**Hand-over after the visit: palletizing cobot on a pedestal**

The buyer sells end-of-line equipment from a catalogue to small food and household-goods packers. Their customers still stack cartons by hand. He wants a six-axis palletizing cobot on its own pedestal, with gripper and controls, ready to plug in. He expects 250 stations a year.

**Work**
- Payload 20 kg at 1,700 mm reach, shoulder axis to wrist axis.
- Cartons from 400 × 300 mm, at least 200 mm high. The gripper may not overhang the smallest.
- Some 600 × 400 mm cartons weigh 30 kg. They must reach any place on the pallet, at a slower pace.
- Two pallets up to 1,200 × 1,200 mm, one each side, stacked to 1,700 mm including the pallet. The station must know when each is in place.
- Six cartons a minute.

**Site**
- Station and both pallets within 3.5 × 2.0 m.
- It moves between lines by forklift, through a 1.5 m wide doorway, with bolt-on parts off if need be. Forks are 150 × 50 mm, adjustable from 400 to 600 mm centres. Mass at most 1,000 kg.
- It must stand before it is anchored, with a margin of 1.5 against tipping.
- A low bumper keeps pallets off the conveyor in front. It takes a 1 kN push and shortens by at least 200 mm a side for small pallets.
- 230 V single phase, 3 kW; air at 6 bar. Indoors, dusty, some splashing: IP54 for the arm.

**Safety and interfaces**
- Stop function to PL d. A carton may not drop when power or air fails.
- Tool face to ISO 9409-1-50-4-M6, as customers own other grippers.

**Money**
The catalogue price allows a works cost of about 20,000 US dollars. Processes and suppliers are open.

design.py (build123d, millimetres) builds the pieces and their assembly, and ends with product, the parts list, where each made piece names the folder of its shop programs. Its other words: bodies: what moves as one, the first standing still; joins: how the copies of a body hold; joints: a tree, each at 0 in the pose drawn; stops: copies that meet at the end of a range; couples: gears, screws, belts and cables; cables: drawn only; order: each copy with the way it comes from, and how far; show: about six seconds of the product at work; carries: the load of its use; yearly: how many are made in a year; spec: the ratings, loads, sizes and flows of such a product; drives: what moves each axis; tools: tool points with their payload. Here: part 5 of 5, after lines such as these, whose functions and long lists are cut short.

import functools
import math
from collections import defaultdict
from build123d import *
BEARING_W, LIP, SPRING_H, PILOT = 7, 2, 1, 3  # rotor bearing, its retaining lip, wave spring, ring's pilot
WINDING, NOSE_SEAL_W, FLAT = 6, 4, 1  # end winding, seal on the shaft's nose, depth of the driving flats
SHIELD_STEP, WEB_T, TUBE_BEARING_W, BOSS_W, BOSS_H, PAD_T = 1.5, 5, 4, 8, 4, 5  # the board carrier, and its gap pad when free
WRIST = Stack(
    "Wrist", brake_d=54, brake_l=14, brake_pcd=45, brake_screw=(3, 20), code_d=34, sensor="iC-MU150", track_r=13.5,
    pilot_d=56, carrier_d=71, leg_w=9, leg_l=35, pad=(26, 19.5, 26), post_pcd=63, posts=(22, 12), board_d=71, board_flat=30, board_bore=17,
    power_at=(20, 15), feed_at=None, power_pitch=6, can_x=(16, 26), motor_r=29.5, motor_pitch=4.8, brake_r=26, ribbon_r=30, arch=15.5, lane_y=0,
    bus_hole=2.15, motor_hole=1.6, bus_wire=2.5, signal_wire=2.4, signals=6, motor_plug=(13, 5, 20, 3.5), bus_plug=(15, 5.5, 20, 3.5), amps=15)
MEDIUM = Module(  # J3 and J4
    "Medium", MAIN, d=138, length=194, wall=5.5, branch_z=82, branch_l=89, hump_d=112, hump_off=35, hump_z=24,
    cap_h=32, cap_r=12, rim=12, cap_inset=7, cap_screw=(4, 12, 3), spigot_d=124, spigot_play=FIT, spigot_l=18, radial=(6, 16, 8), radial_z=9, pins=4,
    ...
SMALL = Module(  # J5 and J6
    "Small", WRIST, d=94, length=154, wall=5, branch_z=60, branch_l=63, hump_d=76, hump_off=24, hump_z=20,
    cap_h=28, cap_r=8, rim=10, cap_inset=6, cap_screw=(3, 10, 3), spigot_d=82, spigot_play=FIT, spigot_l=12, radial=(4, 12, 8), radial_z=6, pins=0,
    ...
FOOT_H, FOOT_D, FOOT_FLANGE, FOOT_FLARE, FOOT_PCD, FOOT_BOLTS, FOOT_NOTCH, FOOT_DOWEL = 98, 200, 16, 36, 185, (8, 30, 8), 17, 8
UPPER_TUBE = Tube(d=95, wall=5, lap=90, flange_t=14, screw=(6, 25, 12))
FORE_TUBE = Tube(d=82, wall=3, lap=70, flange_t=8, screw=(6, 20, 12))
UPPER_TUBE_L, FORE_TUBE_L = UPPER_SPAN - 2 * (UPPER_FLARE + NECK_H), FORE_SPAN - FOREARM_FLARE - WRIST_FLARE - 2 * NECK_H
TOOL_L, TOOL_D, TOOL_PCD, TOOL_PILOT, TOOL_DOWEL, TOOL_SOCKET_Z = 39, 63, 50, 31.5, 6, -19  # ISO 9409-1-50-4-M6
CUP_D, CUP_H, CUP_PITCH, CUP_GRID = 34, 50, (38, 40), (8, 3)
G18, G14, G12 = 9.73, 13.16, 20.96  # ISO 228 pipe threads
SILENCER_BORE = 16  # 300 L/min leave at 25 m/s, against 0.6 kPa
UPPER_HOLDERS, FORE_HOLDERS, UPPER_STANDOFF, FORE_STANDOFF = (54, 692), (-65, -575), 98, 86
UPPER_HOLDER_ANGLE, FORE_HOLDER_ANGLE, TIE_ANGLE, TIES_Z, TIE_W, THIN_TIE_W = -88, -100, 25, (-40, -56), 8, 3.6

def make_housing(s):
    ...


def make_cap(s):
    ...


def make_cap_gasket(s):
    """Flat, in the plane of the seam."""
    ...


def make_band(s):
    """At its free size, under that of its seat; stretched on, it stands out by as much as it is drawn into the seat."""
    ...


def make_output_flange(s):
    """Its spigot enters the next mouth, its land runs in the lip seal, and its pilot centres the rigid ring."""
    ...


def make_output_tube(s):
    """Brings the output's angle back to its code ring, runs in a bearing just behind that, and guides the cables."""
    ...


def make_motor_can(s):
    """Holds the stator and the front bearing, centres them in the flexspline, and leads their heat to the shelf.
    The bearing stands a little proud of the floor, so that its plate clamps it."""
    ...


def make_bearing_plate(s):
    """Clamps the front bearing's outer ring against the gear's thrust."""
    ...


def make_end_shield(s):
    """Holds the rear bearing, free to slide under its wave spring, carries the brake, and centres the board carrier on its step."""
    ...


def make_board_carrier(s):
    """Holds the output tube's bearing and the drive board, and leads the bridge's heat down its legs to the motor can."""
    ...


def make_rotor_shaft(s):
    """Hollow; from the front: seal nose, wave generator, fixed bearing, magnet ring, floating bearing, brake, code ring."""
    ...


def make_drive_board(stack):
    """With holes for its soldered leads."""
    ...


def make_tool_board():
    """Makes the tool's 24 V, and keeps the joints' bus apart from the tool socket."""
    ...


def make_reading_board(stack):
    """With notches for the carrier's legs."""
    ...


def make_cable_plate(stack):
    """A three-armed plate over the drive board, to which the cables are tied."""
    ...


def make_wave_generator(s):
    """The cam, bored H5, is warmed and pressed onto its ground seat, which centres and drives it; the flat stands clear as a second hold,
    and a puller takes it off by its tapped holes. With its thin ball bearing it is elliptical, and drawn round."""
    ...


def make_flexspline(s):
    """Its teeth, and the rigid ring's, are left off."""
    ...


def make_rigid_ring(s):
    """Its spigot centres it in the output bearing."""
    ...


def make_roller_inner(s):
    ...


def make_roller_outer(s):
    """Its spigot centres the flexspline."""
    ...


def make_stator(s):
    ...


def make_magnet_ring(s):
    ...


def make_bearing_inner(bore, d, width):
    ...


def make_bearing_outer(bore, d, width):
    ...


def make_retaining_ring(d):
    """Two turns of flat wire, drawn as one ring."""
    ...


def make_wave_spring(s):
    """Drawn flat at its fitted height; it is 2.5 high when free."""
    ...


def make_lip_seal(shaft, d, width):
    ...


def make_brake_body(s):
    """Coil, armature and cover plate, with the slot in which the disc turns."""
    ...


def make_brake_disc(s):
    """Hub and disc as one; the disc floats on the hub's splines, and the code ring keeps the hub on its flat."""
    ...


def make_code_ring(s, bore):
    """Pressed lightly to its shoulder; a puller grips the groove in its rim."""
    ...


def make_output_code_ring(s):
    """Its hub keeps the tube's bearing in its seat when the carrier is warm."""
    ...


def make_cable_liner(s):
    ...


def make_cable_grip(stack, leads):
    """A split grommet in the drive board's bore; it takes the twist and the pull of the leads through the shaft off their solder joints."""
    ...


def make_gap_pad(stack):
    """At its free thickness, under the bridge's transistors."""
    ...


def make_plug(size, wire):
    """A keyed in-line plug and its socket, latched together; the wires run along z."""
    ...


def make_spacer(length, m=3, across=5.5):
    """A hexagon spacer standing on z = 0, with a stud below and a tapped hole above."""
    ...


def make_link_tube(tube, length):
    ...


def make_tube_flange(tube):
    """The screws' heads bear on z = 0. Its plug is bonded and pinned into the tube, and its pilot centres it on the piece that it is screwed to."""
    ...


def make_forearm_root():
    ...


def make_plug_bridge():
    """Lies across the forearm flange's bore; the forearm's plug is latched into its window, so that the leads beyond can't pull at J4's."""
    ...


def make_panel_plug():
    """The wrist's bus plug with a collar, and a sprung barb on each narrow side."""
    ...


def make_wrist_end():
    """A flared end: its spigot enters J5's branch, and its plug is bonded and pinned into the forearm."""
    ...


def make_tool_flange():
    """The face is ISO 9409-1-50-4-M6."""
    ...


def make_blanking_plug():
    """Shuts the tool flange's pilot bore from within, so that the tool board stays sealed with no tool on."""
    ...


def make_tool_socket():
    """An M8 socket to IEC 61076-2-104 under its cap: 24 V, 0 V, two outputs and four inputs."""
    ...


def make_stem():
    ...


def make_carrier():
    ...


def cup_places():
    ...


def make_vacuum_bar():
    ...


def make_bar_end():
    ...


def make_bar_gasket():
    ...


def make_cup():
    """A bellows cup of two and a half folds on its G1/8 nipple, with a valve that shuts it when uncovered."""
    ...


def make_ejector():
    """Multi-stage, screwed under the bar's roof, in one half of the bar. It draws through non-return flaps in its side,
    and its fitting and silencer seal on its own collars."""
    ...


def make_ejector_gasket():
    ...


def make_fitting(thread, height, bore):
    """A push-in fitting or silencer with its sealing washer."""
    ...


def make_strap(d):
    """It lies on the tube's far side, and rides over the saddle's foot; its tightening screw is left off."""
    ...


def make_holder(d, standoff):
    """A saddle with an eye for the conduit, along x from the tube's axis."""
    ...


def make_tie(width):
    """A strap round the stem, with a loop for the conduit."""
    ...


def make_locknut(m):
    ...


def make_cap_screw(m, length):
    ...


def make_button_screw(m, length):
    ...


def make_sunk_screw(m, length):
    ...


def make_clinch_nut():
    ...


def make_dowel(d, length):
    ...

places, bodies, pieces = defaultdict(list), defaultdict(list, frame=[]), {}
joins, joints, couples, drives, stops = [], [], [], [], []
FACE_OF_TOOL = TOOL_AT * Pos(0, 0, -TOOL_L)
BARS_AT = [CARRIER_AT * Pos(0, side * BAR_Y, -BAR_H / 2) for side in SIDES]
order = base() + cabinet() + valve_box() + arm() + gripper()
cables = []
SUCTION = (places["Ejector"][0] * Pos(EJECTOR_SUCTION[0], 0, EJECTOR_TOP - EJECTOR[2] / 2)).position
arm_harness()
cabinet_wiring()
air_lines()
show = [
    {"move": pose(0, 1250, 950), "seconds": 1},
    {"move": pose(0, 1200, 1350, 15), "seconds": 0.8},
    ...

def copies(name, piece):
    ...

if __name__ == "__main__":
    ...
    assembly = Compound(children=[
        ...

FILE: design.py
        *copies("Medium magnet ring", make_magnet_ring(MEDIUM)),  # Medium magnet ring
        *copies("Medium bearing inner ring", make_bearing_inner(*MEDIUM.bearing, BEARING_W)),  # Medium bearing inner ring
        *copies("Medium bearing outer ring", make_bearing_outer(*MEDIUM.bearing, BEARING_W)),  # Medium bearing outer ring
        *copies("Medium bearing plate", make_bearing_plate(MEDIUM)),  # Medium bearing plate
        *copies("Medium motor can", make_motor_can(MEDIUM)),  # Medium motor can
        *copies("Medium stator", make_stator(MEDIUM)),  # Medium stator
        *copies("Medium wave spring", make_wave_spring(MEDIUM)),  # Medium wave spring
        *copies("Medium end shield", make_end_shield(MEDIUM)),  # Medium end shield
        *copies("Medium wave generator", make_wave_generator(MEDIUM)),  # Medium wave generator
        *copies("Medium housing", make_housing(MEDIUM)),  # Medium housing
        *copies("Medium flexspline", make_flexspline(MEDIUM)),  # Medium flexspline
        *copies("Medium rigid ring", make_rigid_ring(MEDIUM)),  # Medium rigid ring
        *copies("Medium roller outer ring", make_roller_outer(MEDIUM)),  # Medium roller outer ring
        *copies("Medium roller inner ring", make_roller_inner(MEDIUM)),  # Medium roller inner ring
        *copies("Medium output seal", make_lip_seal(MEDIUM.land_d, MEDIUM.gear_d, MEDIUM.seal_w)),  # Medium output seal
        *copies("Medium output flange", make_output_flange(MEDIUM)),  # Medium output flange
        *copies("Medium nose seal", make_lip_seal(MEDIUM.nose_d, MEDIUM.nose_seal_d, NOSE_SEAL_W)),  # Medium nose seal
        *copies("Medium output tube", make_output_tube(MEDIUM)),  # Medium output tube
        *copies("Medium cable liner", make_cable_liner(MEDIUM)),  # Medium cable liner
        *copies("Medium brake body", make_brake_body(MEDIUM)),  # Medium brake body
        *copies("Medium brake disc", make_brake_disc(MEDIUM)),  # Medium brake disc
        *copies("Medium motor code ring", make_code_ring(MEDIUM, MEDIUM.nose_d)),  # Medium motor code ring
        *copies("Medium output code ring", make_output_code_ring(MEDIUM)),  # Medium output code ring
        *copies("Medium board carrier", make_board_carrier(MEDIUM)),  # Medium board carrier
        *copies("Medium tube bearing inner ring", make_bearing_inner(*MEDIUM.tube_bearing, TUBE_BEARING_W)),  # Medium tube bearing inner ring
        *copies("Medium tube bearing outer ring", make_bearing_outer(*MEDIUM.tube_bearing, TUBE_BEARING_W)),  # Medium tube bearing outer ring
        *copies("Medium cap gasket", make_cap_gasket(MEDIUM)),  # Medium cap gasket
        *copies("Medium cap", make_cap(MEDIUM)),  # Medium cap
        *copies("Medium band", make_band(MEDIUM)),  # Medium band
        *copies("Forearm tube", make_link_tube(FORE_TUBE, FORE_TUBE_L)),  # Forearm tube
        *copies("Forearm flange", make_tube_flange(FORE_TUBE)),  # Forearm flange
        *copies("Forearm root", make_forearm_root()),  # Forearm root
        *copies("Plug bridge", make_plug_bridge()),  # Plug bridge
        *copies("Forearm plug", make_panel_plug()),  # Forearm plug
        *copies("Wrist end", make_wrist_end()),  # Wrist end
        *copies("Small rotor shaft", make_rotor_shaft(SMALL)),  # Small rotor shaft
        *copies("Small magnet ring", make_magnet_ring(SMALL)),  # Small magnet ring
        *copies("Small bearing inner ring", make_bearing_inner(*SMALL.bearing, BEARING_W)),  # Small bearing inner ring
        *copies("Small bearing outer ring", make_bearing_outer(*SMALL.bearing, BEARING_W)),  # Small bearing outer ring
        *copies("Small bearing plate", make_bearing_plate(SMALL)),  # Small bearing plate
        *copies("Small motor can", make_motor_can(SMALL)),  # Small motor can
        *copies("Small stator", make_stator(SMALL)),  # Small stator
        *copies("Small wave spring", make_wave_spring(SMALL)),  # Small wave spring
        *copies("Small end shield", make_end_shield(SMALL)),  # Small end shield
        *copies("Small wave generator", make_wave_generator(SMALL)),  # Small wave generator
        *copies("Small housing", make_housing(SMALL)),  # Small housing
        *copies("Small flexspline", make_flexspline(SMALL)),  # Small flexspline
        *copies("Small rigid ring", make_rigid_ring(SMALL)),  # Small rigid ring
        *copies("Small roller outer ring", make_roller_outer(SMALL)),  # Small roller outer ring
        *copies("Small roller inner ring", make_roller_inner(SMALL)),  # Small roller inner ring
        *copies("Small output seal", make_lip_seal(SMALL.land_d, SMALL.gear_d, SMALL.seal_w)),  # Small output seal
        *copies("Small output flange", make_output_flange(SMALL)),  # Small output flange
        *copies("Small nose seal", make_lip_seal(SMALL.nose_d, SMALL.nose_seal_d, NOSE_SEAL_W)),  # Small nose seal
        *copies("Small output tube", make_output_tube(SMALL)),  # Small output tube
        *copies("Small cable liner", make_cable_liner(SMALL)),  # Small cable liner
        *copies("Small brake body", make_brake_body(SMALL)),  # Small brake body
        *copies("Small brake disc", make_brake_disc(SMALL)),  # Small brake disc
        *copies("Small motor code ring", make_code_ring(SMALL, SMALL.nose_d)),  # Small motor code ring
        *copies("Small output code ring", make_output_code_ring(SMALL)),  # Small output code ring
        *copies("Small board carrier", make_board_carrier(SMALL)),  # Small board carrier
        *copies("Small tube bearing inner ring", make_bearing_inner(*SMALL.tube_bearing, TUBE_BEARING_W)),  # Small tube bearing inner ring
        *copies("Small tube bearing outer ring", make_bearing_outer(*SMALL.tube_bearing, TUBE_BEARING_W)),  # Small tube bearing outer ring
        *copies("Wrist reading board", make_reading_board(WRIST)),  # Wrist reading board
        *copies("Wrist drive board", make_drive_board(WRIST)),  # Wrist drive board
        *copies("Wrist cable plate", make_cable_plate(WRIST)),  # Wrist cable plate
        *copies("Wrist cable grip", make_cable_grip(WRIST, WRIST)),  # Wrist cable grip
        *copies("Wrist gap pad", make_gap_pad(WRIST)),  # Wrist gap pad
        *copies("Wrist motor plug", make_plug(WRIST.motor_plug, SMALL.phase_wire)),  # Wrist motor plug
        *copies("Wrist bus plug", make_plug(WRIST.bus_plug, WRIST.bus_wire)),  # Wrist bus plug
        *copies("Small cap gasket", make_cap_gasket(SMALL)),  # Small cap gasket
        *copies("Small cap", make_cap(SMALL)),  # Small cap
        *copies("Small band", make_band(SMALL)),  # Small band
        *copies("Tool flange", make_tool_flange()),  # Tool flange
        *copies("Tool board", make_tool_board()),  # Tool board
        *copies("Blanking plug", make_blanking_plug()),  # Blanking plug
        *copies("Tool socket", make_tool_socket()),  # Tool socket
        *copies("Upper arm strap", make_strap(UPPER_TUBE.d)),  # Upper arm strap
        *copies("Upper arm holder", make_holder(UPPER_TUBE.d, UPPER_STANDOFF)),  # Upper arm holder
        *copies("Forearm strap", make_strap(FORE_TUBE.d)),  # Forearm strap
        *copies("Forearm holder", make_holder(FORE_TUBE.d, FORE_STANDOFF)),  # Forearm holder
        *copies("Tool dowel", make_dowel(TOOL_DOWEL, 14)),  # Tool dowel
        *copies("Stem", make_stem()),  # Stem
        *copies("Carrier", make_carrier()),  # Carrier
        *copies("Vacuum bar", make_vacuum_bar()),  # Vacuum bar
        *copies("Ejector", make_ejector()),  # Ejector
        *copies("Ejector gasket", make_ejector_gasket()),  # Ejector gasket
        *copies("Air fitting", make_fitting(G14, 16, 8)),  # Air fitting
        *copies("Silencer", make_fitting(G12, 14, SILENCER_BORE)),  # Silencer
        *copies("Sense fitting", make_fitting(G18, 14, 6)),  # Sense fitting
        *copies("Bar gasket", make_bar_gasket()),  # Bar gasket
        *copies("Bar end", make_bar_end()),  # Bar end
        *copies("Cup", make_cup()),  # Cup
        *copies("Conduit tie", make_tie(TIE_W)),  # Conduit tie
        *copies("Thin tie", make_tie(THIN_TIE_W)),  # Thin tie
        *copies("Bright screw M6x20", make_cap_screw(6, 20)),  # Bright screw M6x20
        *copies("Bright screw M6x25", make_cap_screw(6, 25)),  # Bright screw M6x25
        *copies("Button screw M4x6", make_button_screw(4, 6)),  # Button screw M4x6
        *copies("Button screw M4x8", make_button_screw(4, 8)),  # Button screw M4x8
        *copies("Button screw M5x8", make_button_screw(5, 8)),  # Button screw M5x8
        *copies("Button screw M5x12", make_button_screw(5, 12)),  # Button screw M5x12
        *copies("Button screw M5x16", make_button_screw(5, 16)),  # Button screw M5x16
        *copies("Button screw M10x30", make_button_screw(10, 30)),  # Button screw M10x30
        *copies("Cap screw M3x6", make_cap_screw(3, 6)),  # Cap screw M3x6
        *copies("Cap screw M3x10", make_cap_screw(3, 10)),  # Cap screw M3x10
        *copies("Cap screw M3x16", make_cap_screw(3, 16)),  # Cap screw M3x16
        *copies("Cap screw M3x20", make_cap_screw(3, 20)),  # Cap screw M3x20
        *copies("Cap screw M3x30", make_cap_screw(3, 30)),  # Cap screw M3x30
        *copies("Cap screw M3x40", make_cap_screw(3, 40)),  # Cap screw M3x40
        *copies("Cap screw M3x50", make_cap_screw(3, 50)),  # Cap screw M3x50
        *copies("Cap screw M4x12", make_cap_screw(4, 12)),  # Cap screw M4x12
        *copies("Cap screw M4x25", make_cap_screw(4, 25)),  # Cap screw M4x25
        *copies("Cap screw M4x30", make_cap_screw(4, 30)),  # Cap screw M4x30
        *copies("Cap screw M4x40", make_cap_screw(4, 40)),  # Cap screw M4x40
        *copies("Cap screw M5x16", make_cap_screw(5, 16)),  # Cap screw M5x16
        *copies("Cap screw M5x40", make_cap_screw(5, 40)),  # Cap screw M5x40
        *copies("Cap screw M5x50", make_cap_screw(5, 50)),  # Cap screw M5x50
        *copies("Cap screw M6x16", make_cap_screw(6, 16)),  # Cap screw M6x16
        *copies("Cap screw M6x45", make_cap_screw(6, 45)),  # Cap screw M6x45
        *copies("Cap screw M8x16", make_cap_screw(8, 16)),  # Cap screw M8x16
        *copies("Cap screw M8x30", make_cap_screw(8, 30)),  # Cap screw M8x30
        *copies("Cap screw M12x35", make_cap_screw(12, 35)),  # Cap screw M12x35
        *copies("Clinch nut", make_clinch_nut()),  # Clinch nut
        *copies("Locknut M12", make_locknut(12)),  # Locknut M12
        *copies("Locknut M18", make_locknut(18)),  # Locknut M18
        *copies("Locknut M20", make_locknut(20)),  # Locknut M20
        *copies("Locknut M22", make_locknut(22)),  # Locknut M22
        *copies("Locknut M25", make_locknut(25)),  # Locknut M25
        *copies("Locknut M32", make_locknut(32)),  # Locknut M32
        *copies("Panel screw M5x8", make_button_screw(5, 8)),  # Panel screw M5x8
        *copies("Retaining ring 23", make_retaining_ring(23)),  # Retaining ring 23
        *copies("Retaining ring 25", make_retaining_ring(25)),  # Retaining ring 25
        *copies("Retaining ring 28", make_retaining_ring(28)),  # Retaining ring 28
        *copies("Retaining ring 30", make_retaining_ring(30)),  # Retaining ring 30
        *copies("Retaining ring 38", make_retaining_ring(38)),  # Retaining ring 38
        *copies("Retaining ring 40", make_retaining_ring(40)),  # Retaining ring 40
        *copies("Spacer M3x6", make_spacer(6)),  # Spacer M3x6
        *copies("Spacer M3x12", make_spacer(12)),  # Spacer M3x12
        *copies("Spacer M3x15", make_spacer(15)),  # Spacer M3x15
        *copies("Spacer M3x22", make_spacer(22)),  # Spacer M3x22
        *copies("Spacer M3x30", make_spacer(30)),  # Spacer M3x30
        *copies("Spacer M4x55", make_spacer(55, 4, 7)),  # Spacer M4x55
        *copies("Sunk screw M3x12", make_sunk_screw(3, 12)),  # Sunk screw M3x12
        *copies("Sunk screw M4x12", make_sunk_screw(4, 12)),  # Sunk screw M4x12
        *copies("Sunk screw M4x16", make_sunk_screw(4, 16)),  # Sunk screw M4x16
        *copies("Sunk screw M5x16", make_sunk_screw(5, 16)),  # Sunk screw M5x16
        *copies("Sunk screw M6x16", make_sunk_screw(6, 16)),  # Sunk screw M6x16
        *copies("Sunk screw M6x20", make_sunk_screw(6, 20)),  # Sunk screw M6x20
    ])

product = {
    "name": "Palletizing cobot, 20 kg, 1700 mm",
    "yearly": 250,
    "pieces": pieces,
    "bodies": bodies,
    "joins": joins,
    "joints": joints,
    "stops": stops,
    "couples": couples,
    "drives": drives,
    "tools": [{"on": "Tool flange-1", "at": FACE_OF_TOOL.position, "payload_kg": 20}],
    "cables": cables,
    "order": order,
    "show": show,
    "carries": [{"on": ["Vacuum bar-1", "Vacuum bar-2"], "newtons": 300}],  # the heaviest carton, 30 kg
    "spec": {
        "grams": 755000, "volts": 230, "watts": 3000, "mates": [["Tool flange-1", f"PCD {TOOL_PCD}"], ["Foot-1", f"PCD {FOOT_PCD}"]],
        # from a cup through its bar to the ejector's suction port, at 0.85 bar under the air outside; all cups lie in parallel
        "flows": [{"of": "air", "bar": 0.85, "in": (BARS_AT[0] * cup_places()[0] * Pos(0, 0, CUP_H - 4)).position, "out": SUCTION, "bore": 3}]},
}
